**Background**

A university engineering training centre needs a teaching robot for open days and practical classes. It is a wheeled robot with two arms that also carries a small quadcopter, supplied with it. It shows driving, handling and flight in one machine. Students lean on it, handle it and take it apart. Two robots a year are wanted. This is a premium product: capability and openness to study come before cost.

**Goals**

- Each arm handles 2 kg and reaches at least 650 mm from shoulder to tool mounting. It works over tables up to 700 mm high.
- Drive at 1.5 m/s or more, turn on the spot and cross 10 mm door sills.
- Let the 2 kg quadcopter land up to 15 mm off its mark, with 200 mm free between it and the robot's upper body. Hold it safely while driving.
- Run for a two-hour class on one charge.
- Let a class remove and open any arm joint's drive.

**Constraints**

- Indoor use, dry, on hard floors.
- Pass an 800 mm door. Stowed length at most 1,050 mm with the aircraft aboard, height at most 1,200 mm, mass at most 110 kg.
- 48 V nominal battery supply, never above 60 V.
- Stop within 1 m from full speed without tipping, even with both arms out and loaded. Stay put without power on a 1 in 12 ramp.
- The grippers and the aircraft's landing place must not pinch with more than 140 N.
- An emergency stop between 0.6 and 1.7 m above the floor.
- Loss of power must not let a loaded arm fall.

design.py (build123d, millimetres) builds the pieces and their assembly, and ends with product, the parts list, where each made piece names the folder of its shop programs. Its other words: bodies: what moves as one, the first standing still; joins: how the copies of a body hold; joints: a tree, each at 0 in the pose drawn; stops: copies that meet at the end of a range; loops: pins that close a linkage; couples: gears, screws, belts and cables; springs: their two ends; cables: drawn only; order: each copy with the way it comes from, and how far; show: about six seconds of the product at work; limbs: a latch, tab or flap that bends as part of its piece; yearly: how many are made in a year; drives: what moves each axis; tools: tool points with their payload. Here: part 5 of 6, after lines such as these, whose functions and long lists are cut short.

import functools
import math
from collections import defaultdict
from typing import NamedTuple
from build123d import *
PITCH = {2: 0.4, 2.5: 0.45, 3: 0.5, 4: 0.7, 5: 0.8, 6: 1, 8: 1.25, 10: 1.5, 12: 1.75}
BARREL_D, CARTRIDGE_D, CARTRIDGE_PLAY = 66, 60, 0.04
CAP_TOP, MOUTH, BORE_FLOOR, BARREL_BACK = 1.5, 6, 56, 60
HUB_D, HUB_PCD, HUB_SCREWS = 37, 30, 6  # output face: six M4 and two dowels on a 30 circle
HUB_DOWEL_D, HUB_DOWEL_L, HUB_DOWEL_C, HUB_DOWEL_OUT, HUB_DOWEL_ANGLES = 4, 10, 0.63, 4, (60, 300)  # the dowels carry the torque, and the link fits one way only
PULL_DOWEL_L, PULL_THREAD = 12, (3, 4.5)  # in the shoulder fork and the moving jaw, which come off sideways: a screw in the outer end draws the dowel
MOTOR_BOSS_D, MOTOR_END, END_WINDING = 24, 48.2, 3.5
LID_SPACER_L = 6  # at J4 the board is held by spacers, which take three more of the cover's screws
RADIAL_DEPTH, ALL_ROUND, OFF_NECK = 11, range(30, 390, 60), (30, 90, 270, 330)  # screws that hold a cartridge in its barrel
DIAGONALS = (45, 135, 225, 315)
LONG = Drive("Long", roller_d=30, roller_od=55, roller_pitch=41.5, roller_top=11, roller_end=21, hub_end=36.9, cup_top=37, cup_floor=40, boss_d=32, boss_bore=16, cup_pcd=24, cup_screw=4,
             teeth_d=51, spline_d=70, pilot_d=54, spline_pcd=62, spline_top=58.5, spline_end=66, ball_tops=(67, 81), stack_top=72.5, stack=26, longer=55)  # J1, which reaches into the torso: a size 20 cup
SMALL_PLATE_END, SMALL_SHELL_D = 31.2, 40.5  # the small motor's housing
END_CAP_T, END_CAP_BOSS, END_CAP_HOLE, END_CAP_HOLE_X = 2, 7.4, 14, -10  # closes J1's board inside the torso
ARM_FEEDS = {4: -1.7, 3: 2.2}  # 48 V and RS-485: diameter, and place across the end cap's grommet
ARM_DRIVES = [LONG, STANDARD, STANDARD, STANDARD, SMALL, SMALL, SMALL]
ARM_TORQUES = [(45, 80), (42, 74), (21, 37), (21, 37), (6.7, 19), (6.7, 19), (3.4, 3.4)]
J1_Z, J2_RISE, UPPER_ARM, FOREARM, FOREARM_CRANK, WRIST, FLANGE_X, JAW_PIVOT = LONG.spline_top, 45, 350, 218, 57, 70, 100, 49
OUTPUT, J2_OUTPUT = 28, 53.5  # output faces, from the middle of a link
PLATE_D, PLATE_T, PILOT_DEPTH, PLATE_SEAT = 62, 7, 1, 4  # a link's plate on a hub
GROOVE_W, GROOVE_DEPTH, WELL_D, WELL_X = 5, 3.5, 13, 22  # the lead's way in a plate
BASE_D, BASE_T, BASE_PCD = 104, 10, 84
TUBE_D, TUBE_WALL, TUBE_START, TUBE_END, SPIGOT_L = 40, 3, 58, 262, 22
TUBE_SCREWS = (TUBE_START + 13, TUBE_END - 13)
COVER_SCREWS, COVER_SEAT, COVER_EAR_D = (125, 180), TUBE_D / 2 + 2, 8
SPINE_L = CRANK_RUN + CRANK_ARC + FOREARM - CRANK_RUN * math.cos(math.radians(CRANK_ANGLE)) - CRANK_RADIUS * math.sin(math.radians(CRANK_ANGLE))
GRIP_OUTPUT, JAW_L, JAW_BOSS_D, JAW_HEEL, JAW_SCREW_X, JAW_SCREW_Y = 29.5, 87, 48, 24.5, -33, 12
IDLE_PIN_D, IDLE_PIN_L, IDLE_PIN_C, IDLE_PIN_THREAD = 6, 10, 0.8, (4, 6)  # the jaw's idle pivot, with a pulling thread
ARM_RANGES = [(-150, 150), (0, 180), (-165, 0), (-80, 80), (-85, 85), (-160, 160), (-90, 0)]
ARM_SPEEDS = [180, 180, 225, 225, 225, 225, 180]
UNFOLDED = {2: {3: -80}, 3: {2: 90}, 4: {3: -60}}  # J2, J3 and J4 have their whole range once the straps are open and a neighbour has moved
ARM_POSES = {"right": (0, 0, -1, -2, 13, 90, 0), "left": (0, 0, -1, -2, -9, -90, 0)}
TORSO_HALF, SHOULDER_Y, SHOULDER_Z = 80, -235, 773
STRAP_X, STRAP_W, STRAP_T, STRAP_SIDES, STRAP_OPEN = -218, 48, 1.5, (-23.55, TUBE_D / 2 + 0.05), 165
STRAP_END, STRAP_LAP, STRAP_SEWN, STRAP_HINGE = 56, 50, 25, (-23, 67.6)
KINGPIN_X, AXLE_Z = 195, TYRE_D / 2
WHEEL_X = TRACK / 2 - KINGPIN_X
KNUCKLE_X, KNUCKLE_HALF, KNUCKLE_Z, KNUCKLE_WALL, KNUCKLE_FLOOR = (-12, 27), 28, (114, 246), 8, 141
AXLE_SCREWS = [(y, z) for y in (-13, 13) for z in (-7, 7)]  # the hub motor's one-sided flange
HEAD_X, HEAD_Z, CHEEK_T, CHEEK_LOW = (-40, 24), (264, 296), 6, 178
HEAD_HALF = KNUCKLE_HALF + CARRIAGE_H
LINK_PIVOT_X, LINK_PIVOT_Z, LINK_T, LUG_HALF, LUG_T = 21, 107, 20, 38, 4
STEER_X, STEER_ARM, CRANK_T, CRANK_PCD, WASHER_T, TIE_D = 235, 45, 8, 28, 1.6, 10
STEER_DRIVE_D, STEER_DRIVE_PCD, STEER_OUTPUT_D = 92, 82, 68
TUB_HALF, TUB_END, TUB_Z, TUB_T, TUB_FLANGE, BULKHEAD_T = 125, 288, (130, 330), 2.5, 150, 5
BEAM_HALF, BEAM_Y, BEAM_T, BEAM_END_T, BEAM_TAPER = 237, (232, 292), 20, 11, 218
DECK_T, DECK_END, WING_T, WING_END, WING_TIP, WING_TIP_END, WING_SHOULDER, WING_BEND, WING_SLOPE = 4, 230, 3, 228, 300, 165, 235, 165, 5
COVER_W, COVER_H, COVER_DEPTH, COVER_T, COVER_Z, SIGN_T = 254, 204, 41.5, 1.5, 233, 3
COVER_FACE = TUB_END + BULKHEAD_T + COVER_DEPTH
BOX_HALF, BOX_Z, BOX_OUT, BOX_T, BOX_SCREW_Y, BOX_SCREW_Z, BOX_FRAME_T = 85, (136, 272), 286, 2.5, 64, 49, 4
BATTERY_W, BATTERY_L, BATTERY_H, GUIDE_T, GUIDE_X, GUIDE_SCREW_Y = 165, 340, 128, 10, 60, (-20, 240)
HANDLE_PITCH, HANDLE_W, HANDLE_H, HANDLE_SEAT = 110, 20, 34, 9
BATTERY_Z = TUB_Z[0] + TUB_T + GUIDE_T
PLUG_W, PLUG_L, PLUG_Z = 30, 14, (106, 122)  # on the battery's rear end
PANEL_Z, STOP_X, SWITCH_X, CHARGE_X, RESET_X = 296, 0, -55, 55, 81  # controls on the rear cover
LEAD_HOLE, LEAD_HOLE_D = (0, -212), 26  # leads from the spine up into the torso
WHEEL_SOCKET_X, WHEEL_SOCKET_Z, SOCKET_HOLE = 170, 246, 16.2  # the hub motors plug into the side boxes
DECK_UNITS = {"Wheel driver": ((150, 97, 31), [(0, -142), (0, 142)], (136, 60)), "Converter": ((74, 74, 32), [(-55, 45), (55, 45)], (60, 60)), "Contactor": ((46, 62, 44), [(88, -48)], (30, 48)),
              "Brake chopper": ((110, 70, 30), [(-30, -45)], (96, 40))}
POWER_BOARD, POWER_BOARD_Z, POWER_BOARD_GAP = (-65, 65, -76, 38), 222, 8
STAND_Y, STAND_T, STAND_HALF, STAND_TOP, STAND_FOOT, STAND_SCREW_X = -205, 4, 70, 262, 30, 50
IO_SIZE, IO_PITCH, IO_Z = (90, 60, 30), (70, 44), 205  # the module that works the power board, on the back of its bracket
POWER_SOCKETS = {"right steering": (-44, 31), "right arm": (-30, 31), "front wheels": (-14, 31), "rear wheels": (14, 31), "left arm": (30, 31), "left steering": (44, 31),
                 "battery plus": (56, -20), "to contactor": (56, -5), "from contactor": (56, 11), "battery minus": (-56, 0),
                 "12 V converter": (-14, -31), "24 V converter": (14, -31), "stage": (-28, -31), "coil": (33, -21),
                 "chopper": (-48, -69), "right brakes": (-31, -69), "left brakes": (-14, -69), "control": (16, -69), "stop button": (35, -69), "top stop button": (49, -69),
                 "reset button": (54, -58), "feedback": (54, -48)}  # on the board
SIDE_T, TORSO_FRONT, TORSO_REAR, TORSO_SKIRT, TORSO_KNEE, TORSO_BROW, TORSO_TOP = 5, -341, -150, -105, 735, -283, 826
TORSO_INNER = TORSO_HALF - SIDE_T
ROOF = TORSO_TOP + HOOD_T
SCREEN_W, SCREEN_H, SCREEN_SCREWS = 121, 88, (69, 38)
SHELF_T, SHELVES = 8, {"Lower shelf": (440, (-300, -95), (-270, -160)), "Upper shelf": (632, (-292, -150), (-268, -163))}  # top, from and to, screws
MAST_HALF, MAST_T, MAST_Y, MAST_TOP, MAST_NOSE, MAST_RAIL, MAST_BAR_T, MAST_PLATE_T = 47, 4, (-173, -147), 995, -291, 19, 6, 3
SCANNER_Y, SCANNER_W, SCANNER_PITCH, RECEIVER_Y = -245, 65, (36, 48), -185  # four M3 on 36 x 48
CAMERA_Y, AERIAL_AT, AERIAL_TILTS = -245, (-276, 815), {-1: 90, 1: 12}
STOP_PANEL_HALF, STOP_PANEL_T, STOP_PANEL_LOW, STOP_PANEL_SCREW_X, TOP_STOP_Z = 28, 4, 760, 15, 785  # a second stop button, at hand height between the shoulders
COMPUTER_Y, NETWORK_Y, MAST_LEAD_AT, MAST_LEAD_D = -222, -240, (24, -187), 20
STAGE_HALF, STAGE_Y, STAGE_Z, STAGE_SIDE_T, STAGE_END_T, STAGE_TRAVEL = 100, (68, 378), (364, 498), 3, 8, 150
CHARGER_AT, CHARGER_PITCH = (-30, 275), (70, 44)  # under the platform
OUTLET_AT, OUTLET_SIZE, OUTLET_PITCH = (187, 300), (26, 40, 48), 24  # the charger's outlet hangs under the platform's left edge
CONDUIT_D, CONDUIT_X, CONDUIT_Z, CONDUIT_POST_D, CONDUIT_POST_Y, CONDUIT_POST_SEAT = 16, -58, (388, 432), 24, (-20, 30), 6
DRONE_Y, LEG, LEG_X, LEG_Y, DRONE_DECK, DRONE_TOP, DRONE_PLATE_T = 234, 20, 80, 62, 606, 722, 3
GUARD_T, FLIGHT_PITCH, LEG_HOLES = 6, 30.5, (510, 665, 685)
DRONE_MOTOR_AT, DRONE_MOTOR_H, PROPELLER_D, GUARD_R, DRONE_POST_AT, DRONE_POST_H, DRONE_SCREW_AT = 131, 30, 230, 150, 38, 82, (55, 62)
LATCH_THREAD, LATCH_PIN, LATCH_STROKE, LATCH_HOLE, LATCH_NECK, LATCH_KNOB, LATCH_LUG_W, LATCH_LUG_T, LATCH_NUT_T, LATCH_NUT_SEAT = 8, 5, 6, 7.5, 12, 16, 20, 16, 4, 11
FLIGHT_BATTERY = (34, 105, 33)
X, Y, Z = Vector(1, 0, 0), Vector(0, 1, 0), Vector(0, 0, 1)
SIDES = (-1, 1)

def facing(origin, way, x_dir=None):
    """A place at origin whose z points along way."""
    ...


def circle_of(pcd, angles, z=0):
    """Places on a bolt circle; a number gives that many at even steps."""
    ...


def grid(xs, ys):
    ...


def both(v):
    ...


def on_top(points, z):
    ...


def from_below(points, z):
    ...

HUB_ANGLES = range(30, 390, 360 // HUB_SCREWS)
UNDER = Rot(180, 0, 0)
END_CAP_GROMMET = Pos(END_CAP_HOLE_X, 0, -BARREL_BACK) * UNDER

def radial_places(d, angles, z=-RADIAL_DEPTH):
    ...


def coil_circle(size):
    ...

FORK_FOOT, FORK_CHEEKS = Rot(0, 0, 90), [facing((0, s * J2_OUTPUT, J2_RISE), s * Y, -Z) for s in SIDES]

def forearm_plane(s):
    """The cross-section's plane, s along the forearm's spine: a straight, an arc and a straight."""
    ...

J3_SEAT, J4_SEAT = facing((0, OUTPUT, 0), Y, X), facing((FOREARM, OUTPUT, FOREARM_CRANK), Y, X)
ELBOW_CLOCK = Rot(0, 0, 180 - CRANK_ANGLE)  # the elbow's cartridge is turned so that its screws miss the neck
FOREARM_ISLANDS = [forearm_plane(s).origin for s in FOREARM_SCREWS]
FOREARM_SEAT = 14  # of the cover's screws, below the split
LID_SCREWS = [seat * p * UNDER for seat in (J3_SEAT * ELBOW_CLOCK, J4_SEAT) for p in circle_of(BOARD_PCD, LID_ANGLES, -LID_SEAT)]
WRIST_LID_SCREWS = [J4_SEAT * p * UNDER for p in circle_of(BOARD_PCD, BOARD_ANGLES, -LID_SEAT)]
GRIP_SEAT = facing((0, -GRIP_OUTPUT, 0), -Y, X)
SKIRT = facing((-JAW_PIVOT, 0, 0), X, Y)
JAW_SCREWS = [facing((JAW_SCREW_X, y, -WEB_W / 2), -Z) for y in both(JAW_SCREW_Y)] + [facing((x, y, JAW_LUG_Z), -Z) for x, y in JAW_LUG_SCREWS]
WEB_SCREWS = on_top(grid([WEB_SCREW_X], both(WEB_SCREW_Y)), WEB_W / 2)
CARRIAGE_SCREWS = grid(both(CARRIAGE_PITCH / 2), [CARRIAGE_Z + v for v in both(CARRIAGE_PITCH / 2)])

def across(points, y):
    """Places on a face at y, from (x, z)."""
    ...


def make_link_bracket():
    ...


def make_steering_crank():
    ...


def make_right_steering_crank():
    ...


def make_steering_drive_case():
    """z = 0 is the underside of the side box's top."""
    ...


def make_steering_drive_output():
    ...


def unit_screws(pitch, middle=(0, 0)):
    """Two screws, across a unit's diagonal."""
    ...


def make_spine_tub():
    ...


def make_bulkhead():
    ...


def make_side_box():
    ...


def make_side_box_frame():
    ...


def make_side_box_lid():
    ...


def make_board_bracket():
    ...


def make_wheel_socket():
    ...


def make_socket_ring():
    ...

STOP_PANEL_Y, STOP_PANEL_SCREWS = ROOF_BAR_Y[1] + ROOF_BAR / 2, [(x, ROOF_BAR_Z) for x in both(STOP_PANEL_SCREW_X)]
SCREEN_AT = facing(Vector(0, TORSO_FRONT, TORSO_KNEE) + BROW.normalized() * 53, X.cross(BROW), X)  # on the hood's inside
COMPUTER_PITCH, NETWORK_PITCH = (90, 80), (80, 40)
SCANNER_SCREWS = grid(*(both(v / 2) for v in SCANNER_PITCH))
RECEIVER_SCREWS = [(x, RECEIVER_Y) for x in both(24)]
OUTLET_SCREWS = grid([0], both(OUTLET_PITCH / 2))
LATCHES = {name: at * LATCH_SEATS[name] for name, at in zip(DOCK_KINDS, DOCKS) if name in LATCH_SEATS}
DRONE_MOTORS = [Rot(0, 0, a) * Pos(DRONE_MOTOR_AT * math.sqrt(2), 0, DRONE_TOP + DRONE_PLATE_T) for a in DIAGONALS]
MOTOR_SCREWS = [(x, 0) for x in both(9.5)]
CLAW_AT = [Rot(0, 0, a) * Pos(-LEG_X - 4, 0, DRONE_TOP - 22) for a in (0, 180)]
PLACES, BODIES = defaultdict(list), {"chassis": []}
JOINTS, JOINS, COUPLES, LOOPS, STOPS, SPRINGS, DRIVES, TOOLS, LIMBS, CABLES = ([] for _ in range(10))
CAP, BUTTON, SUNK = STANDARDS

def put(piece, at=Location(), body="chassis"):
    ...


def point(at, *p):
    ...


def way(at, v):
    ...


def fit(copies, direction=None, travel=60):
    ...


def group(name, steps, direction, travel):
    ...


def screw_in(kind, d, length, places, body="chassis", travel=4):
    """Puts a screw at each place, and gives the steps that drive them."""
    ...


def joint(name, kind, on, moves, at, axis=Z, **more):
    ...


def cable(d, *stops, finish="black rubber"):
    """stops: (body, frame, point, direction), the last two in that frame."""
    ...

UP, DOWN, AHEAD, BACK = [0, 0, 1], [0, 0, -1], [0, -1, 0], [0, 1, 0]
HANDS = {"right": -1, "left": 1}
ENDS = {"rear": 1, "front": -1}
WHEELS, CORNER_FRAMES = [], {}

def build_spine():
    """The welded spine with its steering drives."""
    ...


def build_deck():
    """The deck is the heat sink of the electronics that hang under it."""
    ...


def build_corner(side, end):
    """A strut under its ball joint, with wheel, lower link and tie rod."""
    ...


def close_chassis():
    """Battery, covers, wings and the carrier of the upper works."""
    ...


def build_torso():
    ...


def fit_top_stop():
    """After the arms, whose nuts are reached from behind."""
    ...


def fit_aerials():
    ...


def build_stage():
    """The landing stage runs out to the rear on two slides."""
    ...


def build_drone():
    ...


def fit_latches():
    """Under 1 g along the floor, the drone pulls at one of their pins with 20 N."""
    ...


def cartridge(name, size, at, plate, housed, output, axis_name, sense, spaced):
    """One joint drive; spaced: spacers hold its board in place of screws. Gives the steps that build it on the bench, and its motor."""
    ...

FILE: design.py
def build_arm(side, base):
    """Links, drives and strap of one arm; base: its flange on the torso. Gives its steps."""
    pose = ARM_POSES[side]
    links = ["chassis", *(f"{side} {n}" for n in ("shoulder", "upper arm", "forearm", "wrist", "wrist yoke", "gripper", "jaw"))]
    names = [*(f"{side} J{k}" for k in range(1, 7)), f"{side} grip"]
    offsets = [(0, 0, J1_Z), (0, 0, J2_RISE), (-UPPER_ARM, 0, 0), (FOREARM, 0, FOREARM_CRANK), (WRIST, 0, 0), (FLANGE_X, 0, 0), (JAW_PIVOT, 0, 0)]
    f = [base]
    for k, (shift, axis) in enumerate(zip(offsets, (Z, Y, Y, Y, Z, X, Y))):
        f.append(f[k] * Pos(shift) * Rot(*(axis * pose[k])))
        joint(names[k], "hinge", links[k], links[k + 1], f[k + 1], axis, range=[v - pose[k] for v in ARM_RANGES[k]])
    seats = [[f[0] * Pos(0, 0, J1_Z)], [f[2] * facing((0, s * J2_OUTPUT, 0), s * Y, X) for s in SIDES], [f[3] * J3_SEAT * ELBOW_CLOCK], [f[3] * J4_SEAT], [f[4] * Pos(WRIST, 0, OUTPUT)],
             [f[5] * facing((FLANGE_X, 0, 0), X, Y)], [f[7] * GRIP_SEAT]]
    plates = [[f[1] * FORK_FOOT], [f[1] * cheek for cheek in FORK_CHEEKS], [f[2] * Pos(-UPPER_ARM, 0, 0) * J3_SEAT], [f[4] * J3_SEAT], [f[5] * Pos(0, 0, OUTPUT)],
              [f[6] * facing((0, 0, 0), X, Y)], [f[7] * GRIP_SEAT]]
    fork, bracket = put("Shoulder fork", f[1], links[1]), put("Elbow bracket", f[2] * Pos(-UPPER_ARM, 0, 0), links[2])
    link, yoke, flange, jaw = put("Wrist link", f[4], links[4]), put("Wrist yoke", f[5], links[5]), put("Tool flange", plates[5][0], links[6]), put("Moving jaw", f[7], links[7])
    drive, bolts, pins = [], [], []
    for k, driven in enumerate((fork, fork, bracket, link, yoke, flange, jaw)):
        reverse = k in (1, 2)  # at shoulder and elbow the housing moves and the hub stands
        housed, output = (links[k + 1], links[k]) if reverse else (links[k], links[k + 1])
        axis = Vector(next(j["axis"] for j in JOINTS if j["name"] == names[k]))
        for steps in (drive, bolts, pins):
            steps.append([])
        for n, (seat, plate) in enumerate(zip(seats[k], plates[k])):
            steps, motor = cartridge(names[k] + "ab"[n] * (k == 1), ARM_DRIVES[k], seat, plate, housed, output, names[k], round(axis.dot(Vector(way(seat, Z)))) * (-1 if reverse else 1), k == 3)
            drive[k] += steps + (screw_in(SUNK, 3, 8, [seat * p for p in radial_places(BARREL_D, ALL_ROUND if k == 5 else OFF_NECK)], housed) if k else [])
            bolts[k] += screw_in(BUTTON, 4, 10, [plate * p for p in circle_of(HUB_PCD, HUB_ANGLES, PLATE_SEAT)], output)
            outside = k in (1, 6)  # these dowels go in, and come out, through the fork and the jaw
            dowels = [put("Pulling dowel" if outside else "Hub dowel", plate * p, output) for p in circle_of(HUB_PCD, HUB_DOWEL_ANGLES, HUB_DOWEL_OUT - HUB_DOWEL_L)]
            JOINS.extend([d, driven, "glue" if driven == jaw else "press"] for d in dowels)
            pins[k].append(fit(dowels, way(plate, Z if outside else -Z), 16))
        # J2 is rated for both of its drives, though "by" names one
        DRIVES.append({"joint": names[k], "by": motor, "rated": ARM_TORQUES[k][0], "peak": ARM_TORQUES[k][1], "speed": ARM_SPEEDS[k], "brake": False})

    housing, tube, cover = (put(p, f[2], links[2]) for p in ("Shoulder housing", "Arm tube", "Tube cover"))
    grip_housing, pivot = put("Gripper housing", f[7], links[6]), put("Jaw pivot", f[7] * facing((0, BORE_FLOOR - GRIP_OUTPUT, 0), Y), links[6])
    fixed_jaw, bush = put("Fixed jaw", f[7], links[6]), put("Lead bush", plates[5][0], links[6])
    pads = [put("Jaw pad", f[7] * UNDER, links[6]), put("Jaw pad", f[7], links[7])]
    JOINS.extend([[tube, housing, "glue"], [tube, bracket, "glue"], [pivot, grip_housing, "press"], [bush, flange, "press"], [pads[0], fixed_jaw, "glue"], [pads[1], jaw, "glue"]])
    # Each board's leads are plugged before its drive goes into the barrel; their slack is then drawn back, or lies in a loop behind the board.
    upper = [fit(housing), fit(tube, way(f[2], -X), 30), *group(f"{side} elbow", [fit(bracket), *pins[2]], way(f[2], -X), 30),
             *screw_in(BUTTON, 3, 8, [f[2] * facing((-x, s * TUBE_D / 2, 0), s * Y) for x in TUBE_SCREWS for s in SIDES], links[2]), *drive[1],
             fit(cover, way(f[2], (-Y - Z).normalized()), 40),
             *screw_in(BUTTON, 3, 6, [f[2] * facing((-x, -COVER_SEAT, 0), -Y) for x in COVER_SCREWS], links[2])]
    wrist = [fit(link), *pins[3], *drive[4], *group(f"{side} yoke", [fit(yoke), *pins[4]], way(f[5], Z), 70), *bolts[4], *drive[5],
             *group(f"{side} flange", [fit(flange), *pins[5], fit(bush, way(f[6], X), 12)], way(f[6], X), 12), *bolts[5],
             fit(grip_housing, way(f[6], X), 15), *screw_in(SUNK, 3, 10, [f[7] * SKIRT * p for p in radial_places(BARREL_D, DIAGONALS, PLATE_SEAT)], links[6]), *drive[6],
             *screw_in(SUNK, 3, 8, [f[7] * p for p in WEB_SCREWS], links[6]),
             *group(f"{side} fixed jaw", [fit(fixed_jaw), fit(pads[0], way(f[7], Z), 12)], way(f[7], -Z), 45), *screw_in(BUTTON, 4, 12, [f[7] * p * Pos(0, 0, 5) for p in JAW_SCREWS], links[6]),
             *group(f"{side} moving jaw", [fit(jaw), fit(pads[1], way(f[7], -Z), 12)], way(f[7], Z), 65), *pins[6], *bolts[6], fit(pivot, way(f[7], Y), 14)]
    steps = [*drive[0], *screw_in(CAP, 6, 20, [base * p for p in circle_of(BASE_PCD, DIAGONALS, BASE_T - 4)]),
             fit([put("Shoulder nut", base * p * UNDER) for p in circle_of(BASE_PCD, DIAGONALS, -SIDE_T)]) | {"path": [way(base, -Z * (TORSO_INNER - 5)), [0, TORSO_HALF * 2, 0]]},
             *group(f"{side} fork", [fit(fork), *pins[0]], way(base, Z), 12), *bolts[0], *group(f"{side} upper", upper, way(base, Z), 70),
             fit([put("Fork shim", plate, links[1]) for plate in plates[1]], way(base, Z), 50), *pins[1], *bolts[1],
             *group(f"{side} fore", [fit(put("Forearm", f[3], links[3])), *drive[2], *drive[3]], way(f[3], -Y), 70), *bolts[2], *group(f"{side} hand and wrist", wrist, way(f[4], Y), 80), *bolts[3],
             fit(put("Forearm cover", f[3], links[3]), way(f[3], -Y), 35), *screw_in(CAP, 3, 20, [f[3] * facing(p - Y * FOREARM_SEAT, -Y) for p in FOREARM_ISLANDS], links[3]),
             *screw_in(CAP, 2, 14, [f[3] * p for p in LID_SCREWS], links[3]), *screw_in(CAP, 2, 6, [f[3] * p for p in WRIST_LID_SCREWS], links[3])]
    TOOLS.append({"on": fixed_jaw, "at": point(f[7], JAW_L / 2, 0, 0), "payload_kg": 2})
    ARM_FRAMES[side] = f, links, seats, plates
    strap, tongue, flap, root = put("Arm strap", f[2], links[2]), put("Strap tongue", f[2], links[2]), f"{side} strap", f[2] * Pos(STRAP_X, *STRAP_HINGE)
    JOINS.extend([[strap, cover, "glue"], [tongue, strap, "sew"]])  # the strap hooks onto a self-adhesive pad
    LIMBS.append({"name": flap, "of": tongue, "box": [[STRAP_X - STRAP_W, STRAP_HINGE[0], 0], [STRAP_X + STRAP_W, 40, 100]], "at": point(root), "axis": way(root, X), "range": [0, STRAP_OPEN]})
    for k, first in UNFOLDED.items():
        next(j for j in JOINTS if j["name"] == names[k - 1])["after"] = {flap: STRAP_OPEN} | {names[n - 1]: angle for n, angle in first.items()}
    return [*steps, *(fit(band) | {"in_place": "wound"} for band in (strap, tongue))]


ARM_FRAMES, BOARDS = {}, []
ARM_BASES = {side: facing((s * TORSO_HALF, SHOULDER_Y, SHOULDER_Z), s * X, Z) for side, s in (("right", -1), ("left", 1))}


ORDER = [*build_spine(), *build_deck(), *(step for side in HANDS for end in ENDS for step in build_corner(side, end)), *close_chassis(), *build_torso(), *build_stage(),
         *(step for side, base in ARM_BASES.items() for step in build_arm(side, base)), *fit_top_stop(), *fit_aerials(), *build_drone(), *fit_latches()]


# ================================================================ cables
ARM_LEAD, HERE = 3, Location()  # loose PTFE cores, which take up twist as a jacketed cable would not: 2 x 0.5 mm2 and a twisted pair, each with a two-way plug
PHASE_PADS = [(x, 18.2) for x in (-12.4, 0, 12.4)]  # of a joint board, over the coils
GROOVE_Z, UNDER_BOARD, LOOP_R = GROOVE_DEPTH - 1.6, -54, 19


def on(body, at, *stops):
    return [(body, at, p, v) for p, v in stops]


def reverse(stops):
    return [(body, at, p, tuple(-c for c in v)) for body, at, p, v in stops[::-1]]


def through_hub(housed, seat, output, plate):
    """From a joint board's outgoing socket through the hollow hub, where the lead twists, into the next link's groove."""
    return [*on(housed, seat, ((12, 0, UNDER_BOARD), (-1, 0, 0)), ((0, 0, UNDER_BOARD + 12), (0, 0, 1))), *on(output, plate, ((0, 0, GROOVE_Z - 10), (0, 0, 1)), ((10, 0, GROOVE_Z), (1, 0, 0)), ((WELL_X, 0, GROOVE_Z), (1, 0, 0)))]


def service_loop(housed, seat, start):
    """Slack behind a board, so that its plugs are mated outside the barrel."""
    return [(housed, seat * Rot(0, 0, a), (LOOP_R, 0, UNDER_BOARD), (0, 1, 0)) for a in (*range(start, 451, 90), 510)]


def wire_arm(side):
    """One lead from board to board: 48 V and RS-485."""
    f, links, seats, plates = ARM_FRAMES[side]
    hub = [through_hub(links[k + (k in (1, 2))], seats[k][-1] * Pos(0, 0, -ARM_DRIVES[k].longer), links[k + (k not in (1, 2))], plates[k][-1]) for k in range(6)]
    cheek = J2_OUTPUT + GROOVE_Z
    cable(ARM_LEAD, *hub[0], *on(links[1], f[1], ((0, cheek - 10, GROOVE_Z), (0, 1, 0)), ((0, cheek, GROOVE_Z + 10), (0, 0, 1))), *reverse(hub[1]))
    bight = [((-18, 0, 9.5), (-1, 0, 0)), ((-62, -3, 9.5), (-1, 0, 0)), ((-71.5, -3, 0), DOWN), ((-62, -3, -9.5), (1, 0, 0)), ((-18, 0, -9.5), (1, 0, 0))]
    cable(ARM_LEAD, *on(links[2], f[2], *bight))  # between J2's two boards, with its slack in the neck
    elbow = f[2] * Pos(-UPPER_ARM, 0, 0)
    cable(ARM_LEAD, *on(links[2], f[2], ((-18, 0, 0), (-1, 0, 0)), ((-TUBE_START - SPIGOT_L, 4, 0), (-1, 0, 0)), *(((-x, 4 * k, 13 * k), (-1, 0, 0)) for x, k in ((110, 1), (140, -1), (170, 1), (205, -1)))),
          *on(links[2], elbow, ((112, 4, 0), (-1, 0, 0)), ((64, 4, 0), (-1, 0, 0)), ((50, 11, 0), (-1, 1, 0)), ((39, 25, 0), (-1, 1.1, 0)), ((29, OUTPUT + GROOVE_Z, 0), (-1, 0, 0))), *reverse(hub[2]))

    def dip(start, k):
        return [(links[3], f[3] * forearm_plane(start + k * s).location, (y, z, 0), (dy, dz, k * ds)) for s, y, z, ds, dy, dz in
                ((14, -24, 0, 1, 0, 0), (29, -23.4, 0, 1, 0, 0), (38, -13, 1.5, 0.1, 1, 0.2), (42, -2, 6.2, 0.8, 1, 0.3), (53, 3, 7.3, 1, 0, 0))]

    middle = [(links[3], f[3] * forearm_plane(s).location, (3, 7.3, 0), (0, 0, 1)) for s in (76, 100, 135)]
    cable(ARM_LEAD, *dip(0, 1), *middle, *reverse(dip(SPINE_L, -1)))
    cable(ARM_LEAD, *hub[3], *on(links[4], f[4], ((29, 29.9, 0), (1, 0, -0.05)), ((36, 28.8, -3), (1, -0.3, -0.8)), ((38.5, 26, -17), (0.05, -0.1, -1)), ((45, 19.7, -26), (1, -0.95, 0))),
          *service_loop(links[4], seats[4][0], 180))
    cable(ARM_LEAD, *hub[4], *on(links[5], f[5], ((31, 0, 29.6), (1, 0, -0.1)), ((40, 0, 25.5), (1, -0.1, -0.9)), ((46, -7, 17), (0.1, -0.8, -0.6))), *service_loop(links[5], seats[5][0], 180))
    cable(ARM_LEAD, *hub[5][:2], *on(links[6], f[7], ((-JAW_PIVOT + 4, 0, 0), (1, 0, 0)), ((-35.5, 11, 0), (0, 1, 0)), ((-26, 23.5, 0), (1, 0, 0)), ((-15, 24.5, -8), (0.6, 0, -0.8))),
          *service_loop(links[6], seats[6][0], 270))


def fixed(d, *stops, finish="black rubber"):
    cable(d, *on("chassis", HERE, *stops), finish=finish)


def socket(name):
    x, y = POWER_SOCKETS[name]
    return x, STAND_Y - POWER_BOARD_GAP - 10, POWER_BOARD_Z + y


def round_board(name, x, z, bulge):
    """From a socket of the power board forward, and back past the edge of its bracket at x and z."""
    start = Vector(socket(name))
    end = Vector(x, start.Y, z)
    run = (end - start).normalized()
    turn = min(bulge, (end - start).length / 2)
    corners = [start + run * turn, end - run * turn] if turn == bulge else [(start + end) / 2]
    return [(tuple(start), AHEAD), *((tuple(c - Y * turn), tuple(run)) for c in corners), (tuple(end), BACK)]


def backward(stops):
    return [(p, tuple(-c for c in v)) for p, v in stops[::-1]]


def riser(source, angle, to_x, to_y):
    """Up through the deck's grommet, on a ring of leads or in its middle, and through the lower shelf; source: a socket of the power board, or a point behind the grommet."""
    gx, gy, _ = Vector(LEAD_HOLE) + (X.rotate(Axis.Z, angle) * 7 if angle is not None else Vector())
    if source in POWER_SOCKETS:
        x, y, z = socket(source)
        start = [((x, y, z), AHEAD), ((x, y - 18, z + 18), UP), *[((gx + 0.4 * (x - gx), y - 18, 268), UP)] * (z < 230)]
    else:
        lane = 284 + gy - LEAD_HOLE[1]
        start = [(source, (0, -0.3, -1)), ((0.8 * source[0], source[1] - 38, lane), (-0.002 * source[0], -1, 0)), ((gx, -186, lane), AHEAD)]
    return [*start, ((gx, gy, 320), UP), ((gx, gy, 356), UP), ((to_x, to_y, 425), UP), ((to_x, to_y, 450), UP)]


def wire_chassis():
    """The leads to the rear cover lie in loops, so that it swings up and the battery comes out."""
    red, lane, side_x = "red rubber", 280, PLUG_W / 2
    plug_y, plug_z = TUB_END + BULKHEAD_T + PLUG_L / 2, BATTERY_Z + sum(PLUG_Z) / 2
    fixed(7, ((side_x, plug_y + 3, plug_z), (1, 0, 0)), ((80, 318, 210), DOWN), ((0, 318, 168), (-1, 0, 0)), ((-80, 316, 210), UP), ((SWITCH_X, COVER_FACE - 34, PANEL_Z - 10.5), UP), finish=red)
    fixed(7, ((SWITCH_X + 5, COVER_FACE - 40, PANEL_Z), AHEAD), ((-50, 265, 284), AHEAD), ((-12, 238, lane), (1, 0, 0)), ((26, 212, lane), AHEAD), ((-12, 186, lane), (-1, 0, 0)), ((-56, 150, lane), AHEAD),
          ((-56, 40, lane), AHEAD), ((-6, -45, lane), (0.8, -1, 0)), ((80, -130, 215), (0.5, -1, -0.4)), *backward(round_board("battery plus", 104, 196, 25)), finish=red)
    fixed(7, ((-side_x, plug_y, plug_z), (-1, 0, 0)), ((-56, 301, 263), (-1, 0, 0.5)), ((-76, 280, lane), AHEAD), ((-76, -40, lane), AHEAD), *backward(round_board("battery minus", -104, 222, 25)))
    for name, y in (("to contactor", -37), ("from contactor", -59)):
        fixed(6, *round_board(name, 96, socket(name)[2], 21), ((88, -110, socket(name)[2] + 14), BACK), ((88, y, 286), UP), finish=red)
    fixed(3, *round_board("coil", 80, 186, 12), ((56, -110, 270), (-0.2, 1, 0.6)), ((69, -57, 304), (1, 0.5, 0)))
    fixed(4, ((STOP_X, COVER_FACE - 47, PANEL_Z), AHEAD), ((30, 255, 292), (1, 0, 0)), ((60, 232, 292), AHEAD), ((30, 210, 292), (-1, 0, 0)), ((4, 185, 291), AHEAD), ((10, -45, 290), AHEAD),
          *backward(round_board("stop button", 80, 160, 15)))
    fixed(3, ((RESET_X, COVER_FACE - 24, PANEL_Z), AHEAD), ((RESET_X, 284, PANEL_Z), AHEAD), ((108, 236, 294), AHEAD), ((70, 203, 292), (-1, 0, 0)), ((32, 203, 292), (-1, 0, 0)), ((10, 181, 291), AHEAD),
          ((16, -45, 290), AHEAD), *backward(round_board("reset button", 80, 167, 12)))
    strip_y, strip_z = STAND_Y + STAND_T + 0.55 * IO_SIZE[2], IO_Z + IO_SIZE[1] / 2 - 5
    for name, z, x in (("control", 154, 8), ("feedback", 180, 24)):
        fixed(3, *round_board(name, 76, z, 12), ((76, -195, z), BACK), ((38 + x / 2, -155, (z + strip_z) / 2), (x - 76, 0, strip_z - z)), ((x, strip_y, strip_z), AHEAD), finish="grey rubber")
    fixed(3, ((-10, strip_y, strip_z), BACK), ((-10, -108, 301), UP), finish="grey rubber")  # CAN
    fixed(5, ((CHARGE_X, COVER_FACE - 16, PANEL_Z), AHEAD), ((62, 302, 276), (0.4, 0, -1)), ((66, 318, 246), DOWN), ((36, 314, 226), (-1, -0.3, 0)), ((6, plug_y, BATTERY_Z + PLUG_Z[0]), UP))
    fixed(6, *round_board("front wheels", -24, 290, 25), ((-24, -206, 290), BACK), ((-24, -185, 311), UP))
    fixed(6, *round_board("rear wheels", 24, 290, 25), ((24, -100, 290), BACK), ((-20, 70, 286), BACK), ((-20, 99, 308), UP))
    fixed(5, *round_board("chopper", -82, 160, 18), ((-66, -120, 240), (0.1, 0.6, 1)), ((-60, -75, 312), UP))
    fixed(3, ((44, -108, 301), DOWN), ((44, -84, 286), BACK), ((44, 80, 286), BACK), ((44, 104, 301), UP), finish="grey rubber")
    for side, s in HANDS.items():
        fixed(5, *round_board(f"{18 + 6 * s} V converter", s * 90, 176, 32), ((s * 50, -70, 282), BACK), ((s * 45, -10, 282), BACK), ((s * 45, 14, 306), UP))
        fixed(3, ((s * 30, -108, 301), DOWN), ((s * 62, -100, 288), (s, 0, 0)), ((s * 110, -70, 250), (0, 0.3, -1)), ((s * 110, -25, 204), (s * 0.2, 1, -0.5)), ((s * 140, 8, 200), (s, 0, 0)), ((s * (STEER_X - 40), 8, 216), (s, 0, 0)), finish="grey rubber")
        fixed(6, *round_board(f"{side} steering", s * 90, 258, 24), ((s * 104, -30, 210), (0, 1, -0.2)), ((s * 140, 0, 205), (s, 0, 0)), ((s * (STEER_X - 41), 0, 222), (s, 0, 0)))
        for end, e in ENDS.items():
            name, x, z, inside = f"{end} {side}", s * WHEEL_SOCKET_X, WHEEL_SOCKET_Z, e * (BOX_HALF - 14)
            at, k, strip = CORNER_FRAMES[name][0], -s * e, e * 142 - 43
            fixed(6, ((s * 50, strip, 306), DOWN), ((s * 76, strip - e * 14, 282), (s, -e * 0.8, 0)), ((s * 100, e * 52, 256), (0, -e, -0.6)), ((s * TUB_HALF, e * 26, 240), (s, 0, 0)), ((x, inside, z), (0, e, 0)))
            fixed(3, *round_board(f"{side} brakes", s * 80, 146 + 2 * e, 20 + 2 * e), ((s * 96, e * 18 - 40, 186), BACK), ((s * TUB_HALF, e * 18, 192), (s, 0, 0.3)), ((x, inside, z - 5), (0, e, 0)), finish="white rubber")
            cable(6, *on("chassis", HERE, ((x, e * (BOX_HALF + 22), z), (0, e, 0)), ((s * 160, e * 160, 222), (0, e * 0.5, -1))),
                  *on(f"{name} knuckle", at, ((-22, k * 88, 165), (0.5, 0, -1)), ((20, k * 66, 128), (1, -k, 0)), ((31, k * 23, AXLE_Z), (0, -k, 0))))


def wire_torso():
    desk, rear, white = SHELVES["Upper shelf"][0] + 44, COMPUTER_Y + 39, "white rubber"
    for side, s in HANDS.items():
        grommet = ARM_BASES[side] * Pos(0, 0, J1_Z - LONG.longer) * END_CAP_GROMMET
        starts = {4: [*riser(f"{side} arm", 90 - 90 * s, s * 40, -160), ((s * 50, -138, 600), UP), ((s * 50, -138, 670), UP), ((s * 44, -178, 705), (-s * 0.5, -1, 0))],
                  3: [((s * 30, rear, desk), BACK), ((s * 30, -164, desk + 19), UP), ((s * 28, rear, desk + 37), (-s * 0.3, -1, 0))]}
        for d, across_grommet in ARM_FEEDS.items():
            x, y, z = point(grommet, 0, across_grommet, END_CAP_T)
            fixed(d, *starts[d], ((x - s * 15, y, z - 30), UP), ((x - s * 15, y, z - 15), UP), ((x, y, z), (s, 0, 0)), (point(grommet, 0, across_grommet, -9), (s, 0, 0)))
        fixed(2.5, ((s * 34, NETWORK_Y + 20, 470), UP), ((s * 62, -299, 580), UP), ((s * 62, -299, 660), UP), ((s * 58, -283, 790), (0, 0.2, 1)), ((s * TORSO_INNER, *AERIAL_AT), (s, 0, 0)))
    fixed(5, *riser((-66, 14, 306), None, 0, -175), ((0, -138, 600), UP), ((0, -140, 655), UP), ((0, rear, desk), AHEAD), finish="orange rubber")
    fixed(3, *riser((10, -108, 301), 90, -2, -168), ((8, -143, 600), UP), ((8, -143, 655), UP), ((8, rear, desk), AHEAD), finish="grey rubber")  # CAN
    fixed(4, *riser((-76, 14, 306), 135, -20, -185)[:-1], ((-20, -190, 462), (0, -0.6, 1)), ((-20, NETWORK_Y + 20, 464), (0, -1, -0.6)), finish=white)
    fixed(4, *riser("top stop button", 315, 28, -170), ((30, -136, 600), UP), ((30, -136, 660), UP), ((0, -190, 738), (0, -1, 0.5)), ((0, -214, 768), UP), ((0, STOP_PANEL_Y + STOP_PANEL_T - 47, TOP_STOP_Z), BACK), finish="red rubber")
    fixed(5, ((15, NETWORK_Y + 20, 464), (0, 1, 1)), ((20, -165, 530), (0, 0.4, 1)), ((16, -138, 620), UP), ((14, -145, 662), (0, -0.4, 1)), ((14, rear, desk), AHEAD), finish=white)
    fixed(5, ((-14, rear, desk), BACK), ((-14, -158, 706), UP), ((-14, -220, 736), (0, -1, 0.2)), (tuple((SCREEN_AT * Pos(-14, 0, -12)).position), way(SCREEN_AT, Z)))
    scanner, (mx, my) = (0, SCANNER_Y + SCANNER_W / 2 + 12, MAST_TOP - 14), MAST_LEAD_AT
    fixed(6, ((24, rear, desk), BACK), ((24, -152, 712), UP), ((mx, my, 800), UP), ((mx, my, 840), UP), ((33, -174, 900), UP), ((22, -176, 955), (-0.4, 0, 1)), (scanner, AHEAD))
    fixed(3, ((-22, rear, desk), BACK), ((-10, -160, 712), UP), ((mx - 4.8, my, 770), UP), ((mx - 4.8, my, 833), UP), ((8, -207, 846), (-0.4, -1, 0)), ((0, CAMERA_Y + 21, ROOF + 7), AHEAD))
    fixed(3, ((36, rear, desk), BACK), ((36, -158, 712), UP), ((mx + 4.8, my, 800), UP), ((mx + 4.8, my, 840), UP), ((38, -182, 950), UP), ((12, RECEIVER_Y, MAST_TOP - 8), UP), ((12, RECEIVER_Y, MAST_TOP + MAST_PLATE_T), UP))
    fixed(4, *riser("stage", 225, 10, -160)[:-1], ((8, -150, 470), (0, 0.6, 1)), ((-2, -111, 472), (0, 1, -0.3)))

def wire_stage():
    """A corrugated conduit rolls between carrier and stage; the drone has a supply of its own."""
    lead = riser((60, 14, 306), 45, 0, 0)[:5]
    x, (low, high), start = CONDUIT_X, CONDUIT_Z, CONDUIT_POST_Y[1]
    fixed(4, *lead, ((-30, -180, 372), (-0.5, 1, 0)), ((x + 20, -60, 364), BACK), ((x + 20, start, 364), BACK), ((x + 10, start + 16, 376), (-20, 0, 24)), ((x, start, low), AHEAD))
    cable(CONDUIT_D, *on("chassis", HERE, ((x, start, low), AHEAD), ((x, -30, low), AHEAD)), *on("stage", HERE, ((x, -30, high), BACK), ((x, 110, high), BACK)), finish="black plastic")
    cable(4, *on("stage", HERE, ((x, 110, high), BACK), ((-50, 195, 440), BACK), ((CHARGER_AT[0], CHARGER_AT[1] - 25, 464), (0, 1, 0.5))))
    (ox, oy), (ow, _, oh) = OUTLET_AT, OUTLET_SIZE
    cable(4, *on("stage", HERE, ((CHARGER_AT[0] + 20, CHARGER_AT[1] - 25, 464), AHEAD), ((20, 226, 460), (1, 0, 0)), ((STAGE_HALF, oy - 20, 456), (1, 0.5, 0)), ((ox - ow / 2, oy, 462), (1, 0, 0))))
    cable(4, *on("stage", HERE, ((ox, oy, STAGE_Z[1] - oh), DOWN), ((ox, oy, 415), DOWN), ((ox - 11, oy, 372), DOWN)), finish="red rubber")  # the charging lead hangs free
    at, top = Pos(0, DRONE_Y, 0), DRONE_TOP + DRONE_PLATE_T
    cable(4, *on("stage", at, ((0, -20, DRONE_DECK + 4 + FLIGHT_BATTERY[2]), UP), ((0, -12, 700), UP), ((0, -12, top), UP)), finish="red rubber")
    cable(3, *on("stage", at, ((30, 0, DRONE_DECK - 2), UP), ((30, 0, DRONE_DECK + 20), UP), ((4, 12, 705), UP), ((4, 12, top), UP)))
    for arm in DRONE_MOTORS:
        cable(3, *on("stage", at * arm, ((-162, 0, 8), (1, 0, 0)), ((-130, 8, 2), (1, 0, 0)), ((-60, 11, 2), (1, 0, 0)), ((-13, 0, GUARD_T + 3), (1, -0.3, 0))))
    for claw in CLAW_AT:
        cable(2, *on("stage", at * claw, ((10, 0, -6), (1, 0, 0)), ((60, 4, -8), (1, 0, 0.3)), ((80, 4, 25), UP)), finish="orange rubber")
    roof = top + DRONE_POST_H + DRONE_PLATE_T
    cable(5, *on("stage", at, ((0, -SCANNER_W / 2 - 12, roof + 14), AHEAD), ((0, -72, roof - 14), DOWN), ((0, -18, top + 11), (0, 1, -0.2))))


for hand in HANDS:
    wire_arm(hand)
wire_chassis()
wire_torso()
wire_stage()
for housed, back, drive_size in BOARDS:  # each motor's three leads are soldered into its board
    for pad in map(Vector, PHASE_PADS):
        coil = pad.normalized() * min(pad.length, coil_circle(drive_size) / 2 + 2.5)
        cable(1, *on(housed, back, ((coil.X, coil.Y, 3.4 - MOTOR_END), pad - coil - Z * 0.3), ((pad.X, pad.Y, -MOTOR_END), DOWN)), finish="red rubber")


def made(material, finish, **more):
    return {"material": material, "finish": finish, **more}


def bought(name, material, finish, grams, **more):
    return {"bought": name, "material": material, "finish": finish, "grams": grams, **more}


def female(d, a, b):
    return {"male": False, "d": d, "pitch": PITCH[d], "from": list(a), "to": list(b)}


def male(d, a, b):
    return female(d, a, b) | {"male": True}


ALU, HARD_ALU, SHEET_ALU, STEEL = "aluminium 6061-T6", "aluminium 7075-T6", "aluminium 5052-H32", "mild steel S235"
SILVER, PALE, SLATE, BLACK = "#c9ccd8 paint", "#d3d8d4 paint", "#56626b paint", "#17191c paint"
HARD_COAT = "#9a9da0 anodised"  # where a seal runs at the motor's speed
REDUCER = "strain wave reducer, short cup component set 17, 100 to 1, 27 N m continuous, 16 at 2000 rpm, peak 37, input bored 15"
SMALL_REDUCER = "strain wave reducer, short cup component set 14, 100 to 1, 7.7 N m continuous, peak 19, input bored 15"
LONG_REDUCER = "strain wave reducer, high-torque cup component set 20, 100 to 1, 52 N m, peak 107, input bored 15"
JOINT_MOTOR = "frameless torque motor 50 x 10, bore 26, 16 poles, 0.31 N m, 48 V"
SMALL_MOTOR = "frameless torque motor 38 x 6, bore 18, 16 poles, 0.1 N m, 48 V"
LONG_MOTOR = "frameless torque motor 50 x 26, bore 26, 16 poles, 0.65 N m, 48 V"
ROLLERS = "slim crossed roller ring CRB2508, 25 x 41 x 8, 3.8 kN"
LONG_ROLLERS = "crossed roller ring CRBH3010, 30 x 55 x 10, 8.4 kN"
BALLS = "sealed ball bearing 6702-2RS, 15 x 21 x 4"


def hexagon(d, length, stud):
    return bought(f"hexagon spacer M{d} x {length:g}, male and female", "brass", "nickel" if length < 60 else "black paint", round(length * d * d / 65, 1),
                  threads=[male(d, (0, 0, 0), (0, 0, -stud)), female(d, (0, 0, length), (0, 0, length - min(length - 1, 12)))])


def pulling_thread(length, d, depth):
    return [female(d, (0, 0, length), (0, 0, length - depth))]


PIECES = {
    **{name: made(ALU, SILVER) for name in ("Arm base", "Shoulder fork", "Shoulder housing", "Arm tube", "Forearm", "Wrist link", "Wrist yoke", "Gripper housing", "Front cap", "Long front cap")},
    **{name: made(ALU, "aluminium") for name in ("Bearing housing", "Small bearing housing", "Motor housing", "Small motor housing", "Long motor housing")},
    "Lead tube": made(ALU, HARD_COAT),
    "Tool flange": made(ALU, "aluminium"),
    **{name: made(HARD_ALU, HARD_COAT) for name in ("Output hub", "Small output hub")},
    **{name: made(HARD_ALU, "aluminium") for name in ("Long output hub", "Rotor shaft", "Small rotor shaft", "Long rotor shaft", "Hub sleeve")},
    **{name: made("stainless steel 304", "stainless steel") for name in ("Clamp disc", "Fork shim")},
    "Elbow bracket": made(HARD_ALU, SILVER),
    "Forearm cover": made("PA12", SILVER),
    "Joint board": made("FR4", "green"),
    "Tube cover": made("PA12", "#a9adc2 plastic"),
    "Fixed jaw": made("PA12", "#2c2e31 plastic"),
    "Moving jaw": made("PA12", "#2c2e31 plastic"),
    "Jaw pad": made("rubber", "black rubber"),
    "Jaw pivot": bought("hardened dowel pin 6 m6 x 10 with M4 pulling thread, steel, ISO 8735", "hardened steel, 60 HRC", "ground steel", 1.7, threads=pulling_thread(IDLE_PIN_L, *IDLE_PIN_THREAD)),
    "Damper pin": {"bought": "ISO2338 8x55"},
    "Diamond pin": bought("hardened diamond locating pin, shouldered, shank 3 m6 x 5, shoulder 4 x 1, head 2.97 x 3, steel", "hardened steel, 60 HRC", "ground steel", 0.49),
    "Hub dowel": bought("hardened dowel pin 4 m6 x 10, steel, ISO 8734", "hardened steel, 60 HRC", "ground steel", 0.99),
    "Pulling dowel": bought("hardened dowel pin 4 m6 x 12 with M3 pulling thread, steel, ISO 8735", "hardened steel, 60 HRC", "ground steel", 1, threads=pulling_thread(PULL_DOWEL_L, *PULL_THREAD)),
    "Joint spacer": hexagon(2, MOTOR_END - SMALL_PLATE_END, 4),
    "Lid spacer": hexagon(2, LID_SPACER_L, 6),
    "End cap grommet": bought("split grommet for a 14 hole in a 2 mm wall, for two leads", "rubber", "black rubber", 1),
    "Lead bush": bought("rubber sleeve 10 x 14.5 x 9", "rubber NBR", "black rubber", 0.8),
    "Shoulder nut": {"bought": "ISO7040 M6"},
    "Roller outer ring": bought(ROLLERS, "bearing steel", "ground steel", 29),
    "Roller inner ring": bought(ROLLERS, "bearing steel", "ground steel", 21),
    "Long roller outer ring": bought(LONG_ROLLERS, "bearing steel", "ground steel", 70),
    "Long roller inner ring": bought(LONG_ROLLERS, "bearing steel", "ground steel", 50),
    "Output seal": bought("shaft seal 37 x 43 x 3, NBR", "rubber NBR", "black rubber", 2),
    "Tube seal": bought("shaft seal 10 x 14 x 3 without spring, NBR", "rubber NBR", "black rubber", 0.5),
    "Circular spline": bought(REDUCER, "cast iron", "grey steel", 55),
    "Flexspline": bought(REDUCER, "alloy steel", "bright steel", 17),
    "Wave generator": bought(REDUCER, "bearing steel", "bright steel", 33),
    "Joint stator": bought(JOINT_MOTOR, "laminated silicon steel and copper", "copper", 93),
    "Joint rotor": bought(JOINT_MOTOR, "steel ring with neodymium magnets", "nickel", 29),
    "Small circular spline": bought(SMALL_REDUCER, "cast iron", "grey steel", 30),
    "Small flexspline": bought(SMALL_REDUCER, "alloy steel", "bright steel", 10),
    "Small wave generator": bought(SMALL_REDUCER, "bearing steel", "bright steel", 20),
    "Small joint stator": bought(SMALL_MOTOR, "laminated silicon steel and copper", "copper", 36),
    "Small joint rotor": bought(SMALL_MOTOR, "steel ring with neodymium magnets", "nickel", 12),
    "Long circular spline": bought(LONG_REDUCER, "cast iron", "grey steel", 105),
    "Long flexspline": bought(LONG_REDUCER, "alloy steel", "bright steel", 33),
    "Long wave generator": bought(LONG_REDUCER, "bearing steel", "bright steel", 90),
    "Long joint stator": bought(LONG_MOTOR, "laminated silicon steel and copper", "copper", 175),
    "Long joint rotor": bought(LONG_MOTOR, "steel ring with neodymium magnets", "nickel", 73),
    "Ball bearing outer ring": bought(BALLS, "bearing steel", "ground steel", 2.4),
    "Ball bearing inner ring": bought(BALLS, "bearing steel", "ground steel", 1.6),
    "Code disc": bought("reflective commutation disc 26 x 17, 8 bright and 8 black sectors", "aluminium", "aluminium", 0.4),
    "Output magnet ring": bought("encoder ring magnet 16 x 10 x 1.5, magnetised across", "neodymium", "nickel", 1.4),
}
HUB_MOTOR = "hub motor wheel 10 inch, 48 V 350 W, Hall sensors, with spring-applied brake 8 N m, released by 24 V 10 W, and solid honeycomb tyre 10 x 2.5"
GUIDE = "miniature linear guide MGN15H, rail 100 long"
DAMPER = "coil-over damper 120 mm, 30 stroke, spring 8 N/mm, free length 93"
FRONT_DAMPER = "coil-over damper 120 mm, 30 stroke, spring 14 N/mm, free length 92"
STEERING = "servo actuator 48 V, planetary gearbox 36 to 1, 30 N m, absolute encoder, CAN"
SCANNER = "laser scanner Livox Mid-360, 12 V 6.5 W"
WEBCAM = "gimbal camera with pan and tilt motors, USB 5 V"
SLIDE = "telescopic ball slide 45 x 300, 45 kg"
RAM = "electric linear actuator 24 V, 300 N at 2 A, 0.4 A without load, 25 mm/s, stroke 150, self-locking lead screw, end switches"
LATCH = "indexing plunger M8, pin 5, stroke 6, spring 5 to 15 N, with rest position"
DRONE_MOTOR = "brushless drone motor 2216, 880 KV, 14.8 V 200 W"
RECEIVER = "satellite receiver with inertial unit and stub aerial, USB 5 V"


def tapped_at(places, d, depth):
    return [female(d, point(p), point(p, 0, 0, -depth)) for p in places]


def cased(name, finish, grams, pitch):
    return bought(name, "aluminium and electronics", finish, grams, threads=tapped_at(from_below(unit_screws(pitch), 0), 4, 9))


def panel_thread(d, pitch, outer, a, b):
    return [{"male": outer, "d": d, "pitch": pitch, "from": [0, 0, a], "to": [0, 0, b]}]


PIECES |= {
    **{name: made(STEEL, SLATE) for name in ("Spine tub", "Bulkhead", "Side box", "Side box frame", "Side box lid", "Front cover", "Rear cover", "Battery plate")},
    "Link bracket": made(STEEL, BLACK),
    "Cross beam": made(ALU, "#5f6d70 paint"),
    "Deck": made(SHEET_ALU, SLATE),
    "Board bracket": made(SHEET_ALU, "aluminium"),
    "Wing": made(SHEET_ALU, "#a9e3e0 paint"),
    "Front plate": made("acrylic", "#566673 plastic"),
    "Battery guide": made("acetal (POM)", "white plastic"),
    **{name: made(ALU, "#17191c anodised") for name in ("Knuckle", "Strut head", "Strut cup", "Lower link", "Tie rod", "Rear tie rod")},
    **{name: made(ALU, BLACK) for name in ("Strut cheek", "Steering crank", "Right steering crank")},
    "Ball spacer": made("alloy steel 42CrMo4", "blackened steel"),
    "Power board": made("FR4", "green"),
    **{name: made(SHEET_ALU, PALE) for name in ("Torso side left", "Torso side right", "Torso front", "Hood", "Stage side", "Stage runner", "Platform", "Mast plate", "Torso gusset", "Runner gusset", "Stop panel")},
    **{name: made(ALU, PALE) for name in ("Carrier", "Torso post", "Roof bar", "Lower shelf", "Upper shelf", "Mast side", "Mast foot", "Mast rear bar", "Mast front bar", "Stage end")},
    **{name: made(ALU, "aluminium") for name in ("Torso brace", "Brace washer", "Brace sleeve", "Fixed clevis", "Stage clevis")},
    "White panel": made("acrylic", "#eef3f6 plastic"),
    "Brace bracket": made("PA12", "#dcdfd8 plastic"),
    "Dock": made("PA12", "white plastic"),
    **{name: made("fabric", "black fabric") for name in ("Arm strap", "Strap tongue")},
    "Tyre": bought(HUB_MOTOR, "rubber", "#2a2b2b rubber", 1150),
    "Hub motor rim": bought(HUB_MOTOR, "aluminium with magnet ring", "aluminium", 1250),
    "Hub motor outer cover": bought(HUB_MOTOR, "aluminium", BLACK, 260),
    "Hub motor inner cover": bought(HUB_MOTOR, "aluminium", BLACK, 190),
    "Hub motor stator": bought(HUB_MOTOR, "steel and copper", "blackened steel", 1450, threads=tapped_at(from_below(AXLE_SCREWS, KNUCKLE_X[1] - WHEEL_X), 6, 7)),
    "Hub brake": bought(HUB_MOTOR, "steel and copper", "blackened steel", 380),
    "Hub brake disc": bought(HUB_MOTOR, "steel with friction lining", "grey steel", 60),
    "Strut rail": bought(GUIDE, "bearing steel", "ground steel", 106),
    "Strut carriage": bought(GUIDE, "bearing steel", "ground steel", 92, threads=tapped_at(across(CARRIAGE_SCREWS, HEAD_HALF), 3, 4.6)),
    "Damper body": bought(DAMPER, "aluminium", "aluminium", 70),
    "Damper rod": bought(DAMPER, "steel", "chrome", 60),
    "Damper spring": bought(DAMPER, "spring steel", "chrome", 65),
    "Front damper body": bought(FRONT_DAMPER, "aluminium", "aluminium", 70),
    "Front damper rod": bought(FRONT_DAMPER, "steel", "chrome", 60),
    "Front damper spring": bought(FRONT_DAMPER, "spring steel", "chrome", 95),
    "Top bearing race": bought("spherical plain bearing GE10C, 10 x 19 x 9", "bearing steel", "blackened steel", 6),
    "Top bearing ball": bought("spherical plain bearing GE10C, 10 x 19 x 9", "bearing steel", "chrome", 6),
    "Link end": bought("lined rod end SA10T/K, M10 male, 14 kN", "steel", "zinc steel", 37, threads=[male(10, (-48, 0, 0), (-19, 0, 0))]),
    "Link end ball": bought("lined rod end SA10T/K, M10 male, 14 kN", "bearing steel", "chrome", 17),
    "Tie end": bought("lined rod end SA6T/K, M6 male, 6 kN", "steel", "zinc steel", 14, threads=[male(6, (-36, 0, 0), (-14, 0, 0))]),
    "Tie end ball": bought("lined rod end SA6T/K, M6 male, 6 kN", "bearing steel", "chrome", 5),
    "Link bush": bought("PTFE-lined collar bush 10 x 12 x 9", "bronze", "bronze", 3),
    "Link pin": bought("ISO 7379 shoulder bolt 10 x 76, M8", "alloy steel", "blackened steel", 62, threads=[male(8, (0, 0, -2 * LUG_HALF), (0, 0, -2 * LUG_HALF - 13))]),
    "Link nut": {"bought": "ISO4035 M10"},
    "Tie nut": {"bought": "ISO4035 M6"},
    "Pivot nut": {"bought": "ISO7040 M8"},
    "Tie washer": {"bought": "ISO7089 M6"},
    "Steering drive case": bought(STEERING, "aluminium, steel and copper", BLACK, 1050, threads=tapped_at(circle_of(STEER_DRIVE_PCD, 6), 4, 9)),
    "Steering drive output": bought(STEERING, "steel", BLACK, 350, threads=tapped_at(circle_of(CRANK_PCD, DIAGONALS, HEAD_Z[1] - CRANK_T - BOX_Z[1] + BOX_T), 4, 10)),
    "Battery": bought("lithium battery 48 V 30 Ah with protection board, thermistor and 60 A fuse", "lithium cells in a steel case", "#2b5fa8 paint", 10500,
                      threads=tapped_at([facing((x, 0, BATTERY_H / 2), Y) for x in both(HANDLE_PITCH / 2)], 5, 10)),
    "Battery handle": bought("bridge handle, 110 between screws, for M5, 1000 N", "PA6-GF30", "black plastic", 42),
    "Brake chopper": cased("brake chopper with its resistor, cuts in at 57 V, 50 W, 1500 W for a second", "aluminium", 280, DECK_UNITS["Brake chopper"][2]),
    "Wheel driver": cased("dual hub motor driver 48 V, 2 x 15 A, 30 A peak, CAN", BLACK, 430, DECK_UNITS["Wheel driver"][2]),
    "Converter": cased("DC converter 48 V in, 12 or 24 V out, 240 W", "aluminium", 290, DECK_UNITS["Converter"][2]),
    "Contactor": cased("DC contactor 48 V 100 A, coil 24 V 5 W", "black plastic", 260, DECK_UNITS["Contactor"][2]),
    "Computer": cased("embedded graphics computer 12 V 60 W with fan, CAN and two RS-485 ports", "#3b3e42 paint", 900, COMPUTER_PITCH),
    "IO module": cased("CAN input and output module 24 V 2 W: 8 outputs of 24 V 0.5 A, 8 inputs, 2 analogue inputs 0 to 10 V, watchdog that drops the outputs", "aluminium", 160, IO_PITCH),
    "Network switch": cased("Ethernet switch and Wi-Fi router 12 V 6 W", BLACK, 220, NETWORK_PITCH),
    "Stop button": bought("red mushroom stop switch, 22 mm hole, twist release, 2 NC", "PA6", "red plastic", 60, threads=panel_thread(22, 1.5, True, 0, -13)),
    "Reset button": bought("blue push button 24 V 2 A, 16 mm hole, momentary, 1 NO", "PA6", "blue plastic", 8, threads=panel_thread(16, 1, True, 0, -10)),
    "Main switch": bought("battery isolator switch 48 V 100 A, 22 mm hole", "PA6", "black plastic", 70, threads=panel_thread(22, 1.5, True, 0, -13)),
    "Panel ring": bought("fixing ring M22 x 1.5", "PA6", "grey plastic", 3, threads=panel_thread(22, 1.5, False, 0, 6)),
    "Charge socket": bought("charging socket, 16 mm hole, 3 poles, 5 A", "zinc", "nickel", 14, threads=panel_thread(16, 1, True, 0, -10)),
    "Socket ring": bought("fixing ring M16 x 1", "brass", "nickel", 3, threads=panel_thread(16, 1, False, 0, 3)),
    "Grommet": bought("open grommet for a 26 hole in 4 mm plate", "rubber", "black rubber", 3),
    "Wheel socket": bought("keyed circular socket with its plug, 16 mm hole, 3 poles of 25 A and 7 of 2 A", "zinc", "nickel", 32, threads=panel_thread(16, 1, True, 0, -10)),
    "Hood grommet": bought("open grommet for a 20 hole in 2 mm sheet", "rubber", "black rubber", 2),
    "Washer M5": {"bought": "ISO7089 M5"},
    "Washer M4": {"bought": "ISO7089 M4"},
    "Flange nut": {"bought": "ISO7040 M5"},
    "Dock nut": {"bought": "ISO10511 M4"},
    "Cover spacer": hexagon(5, COVER_DEPTH - COVER_T, 7),
    "Carrier spacer": hexagon(4, BEAM_T - DECK_T, 6),
    "Board spacer": hexagon(3, POWER_BOARD_GAP, 4),
    "Screen": bought("five-inch touch screen, HDMI, USB 5 V", "glass and plastic", "#20262e plastic", 150, threads=tapped_at(on_top(grid(*map(both, SCREEN_SCREWS)), 0), 3, 5)),
    "Scanner body": bought(SCANNER, "aluminium", "#b9c0c2 paint", 225, threads=tapped_at(from_below(SCANNER_SCREWS, 0), 3, 6)),
    "Scanner dome": bought(SCANNER, "PC", "#12406b plastic", 40),
    "Receiver": bought(RECEIVER, "ABS", "white plastic", 60, threads=tapped_at(from_below([(x, 0) for x, _ in RECEIVER_SCREWS], 0), 3, 6)),
    "Receiver knob": bought(RECEIVER, "ABS", "black plastic", 8),
    "Camera base": bought(WEBCAM, "ABS", "black plastic", 45, threads=tapped_at(from_below([(0, 0)], 0), 6, 4.5)),
    "Camera yoke": bought(WEBCAM, "ABS", "black plastic", 25),
    "Camera head": bought(WEBCAM, "ABS", "black plastic", 30),
    "Aerial": bought("hinged Wi-Fi aerial with bulkhead stud", "ABS", "black plastic", 18, threads=[male(6, (0, 0, 0), (0, 0, -SIDE_T))]),
    "Slide outer": bought(SLIDE, "steel", "zinc steel", 260),
    "Slide inner": bought(SLIDE, "steel", "zinc steel", 150),
    "Slide nut": {"bought": "ISO10511 M4"},
    "Ram case": bought(RAM, "aluminium", BLACK, 720),
    "Ram rod": bought(RAM, "stainless steel", "stainless steel", 160),
    # the drone that stands on the stage
    "Drone cage": made("PA12", "black plastic"),
    "Drone frame": made(ALU, BLACK),
    "Scanner plate": made(ALU, PALE),
    "Propeller guard": made("acetal (POM)", "white plastic"),
    "Drone spacer": hexagon(3, DRONE_POST_H, 5),
    "Drone motor stator": bought(DRONE_MOTOR, "aluminium, steel and copper", BLACK, 42, threads=tapped_at(from_below(MOTOR_SCREWS, 0), 3, 5)),
    "Drone motor bell": bought(DRONE_MOTOR, "steel and magnets", BLACK, 26, threads=[male(6, (0, 0, DRONE_MOTOR_H + 12), (0, 0, DRONE_MOTOR_H + 22))]),
    "Propeller nut": {"bought": "ISO7040 M6"},
    "Flight controller": bought("flight controller with four 30 A motor drivers, 14.8 V", "electronics", "black plastic", 28),
    "Dock charger": cased("drone charger 24 V in, 16.8 V 3 A", "#1d3550 paint", 240, CHARGER_PITCH),
    "Propeller": bought("propeller 9 x 4.5", "PA6-GF30", "white plastic", 12),
    "Reverse propeller": bought("propeller 9 x 4.5, clockwise", "PA6-GF30", "white plastic", 12),
    "Drone camera": bought("survey camera with gimbal housing", "ABS", "#c3cbd4 plastic", 210, threads=tapped_at(on_top(grid(both(22), (0,)), 0), 3, 7)),
    "Drone claw": bought("servo claw for small loads", "aluminium", "aluminium", 70, threads=tapped_at(on_top([(4, y) for y in both(20)], 8), 3, 9)),
    "Drone battery": bought("flight battery 14.8 V 2.2 Ah with keyed plug", "lithium cells", "black plastic", 210),
    "Charger outlet": bought("charging outlet 16.8 V 3 A with cell balancer and lead", "ABS", "#c3cbd4 plastic", 45, threads=tapped_at(on_top(OUTLET_SCREWS, 0), 4, 9)),
    "Latch body": bought(LATCH, "steel", "zinc steel", 9, threads=[male(LATCH_THREAD, (0, 0, 0), (0, 0, -LATCH_LUG_T))]),
    "Latch pin": bought(LATCH, "stainless steel with a plastic knob", "black plastic", 8),
    "Latch nut": {"bought": "ISO4035 M8"},
    **{name: made("PA12", "white plastic") for name in ("Rear dock", "Left dock", "Conduit post")},
    "End cap": made("PA12", "black plastic"),
}


def both_arms(**angles):
    """The right arm mirrors the left."""
    return {f"{side} {axis}": angle * (s if axis in ("J1", "J5", "J6") else 1) for side, s in HANDS.items() for axis, angle in angles.items()}


SHOW = [
    {"move": {"roll": 300, "camera pan": 30, **{limb["name"]: STRAP_OPEN for limb in LIMBS}}, "seconds": 1},
    {"move": {**both_arms(J2=45, J3=-65), "camera pan": -20}, "seconds": 1},
    {"move": {**both_arms(J1=105, J2=90, J3=-70, J4=10, J6=90, grip=-60), "camera pan": 0, "camera tilt": 20}, "seconds": 1.5},
    {"move": {**both_arms(J2=120, J3=-62, J4=-25, J5=20, grip=-15), **{f"{dock.lower()} latch": LATCH_STROKE for dock in LATCHES}}, "seconds": 1.5},
    {"move": {**both_arms(J1=60, J5=-25), "stage": STAGE_TRAVEL, "left steering": 25, "right steering": -20, **{f"propeller {k}": 720 * (-1) ** k for k in range(1, 5)}}, "seconds": 1.5},
]
SPEC = {"grams": 90000, "volts": 48, "size": [2 * WING_TIP + 10, None, 1028]}
EXTRA = {"rolls": {"along": AHEAD, "wheels": WHEELS}, "spec": SPEC}


def copies(name, shape):
    return [at * shape for at in PLACES[name]]


if __name__ == "__main__":
    assembly = Compound(children=[
        *copies("Spine tub", make_spine_tub()),  # Spine tub
        *copies("Bulkhead", make_bulkhead()),  # Bulkhead
        *copies("Link bracket", make_link_bracket()),  # Link bracket
        *copies("Side box", make_side_box()),  # Side box
        *copies("Side box frame", make_side_box_frame()),  # Side box frame
        *copies("Steering drive case", make_steering_drive_case()),  # Steering drive case
        *copies("Steering drive output", make_steering_drive_output()),  # Steering drive output
        *copies("Wheel socket", make_wheel_socket()),  # Wheel socket
        *copies("Socket ring", make_socket_ring()),  # Socket ring
        *copies("Right steering crank", make_right_steering_crank()),  # Right steering crank
        *copies("Side box lid", make_side_box_lid()),  # Side box lid
        *copies("Steering crank", make_steering_crank()),  # Steering crank
        *copies("Board bracket", make_board_bracket()),  # Board bracket
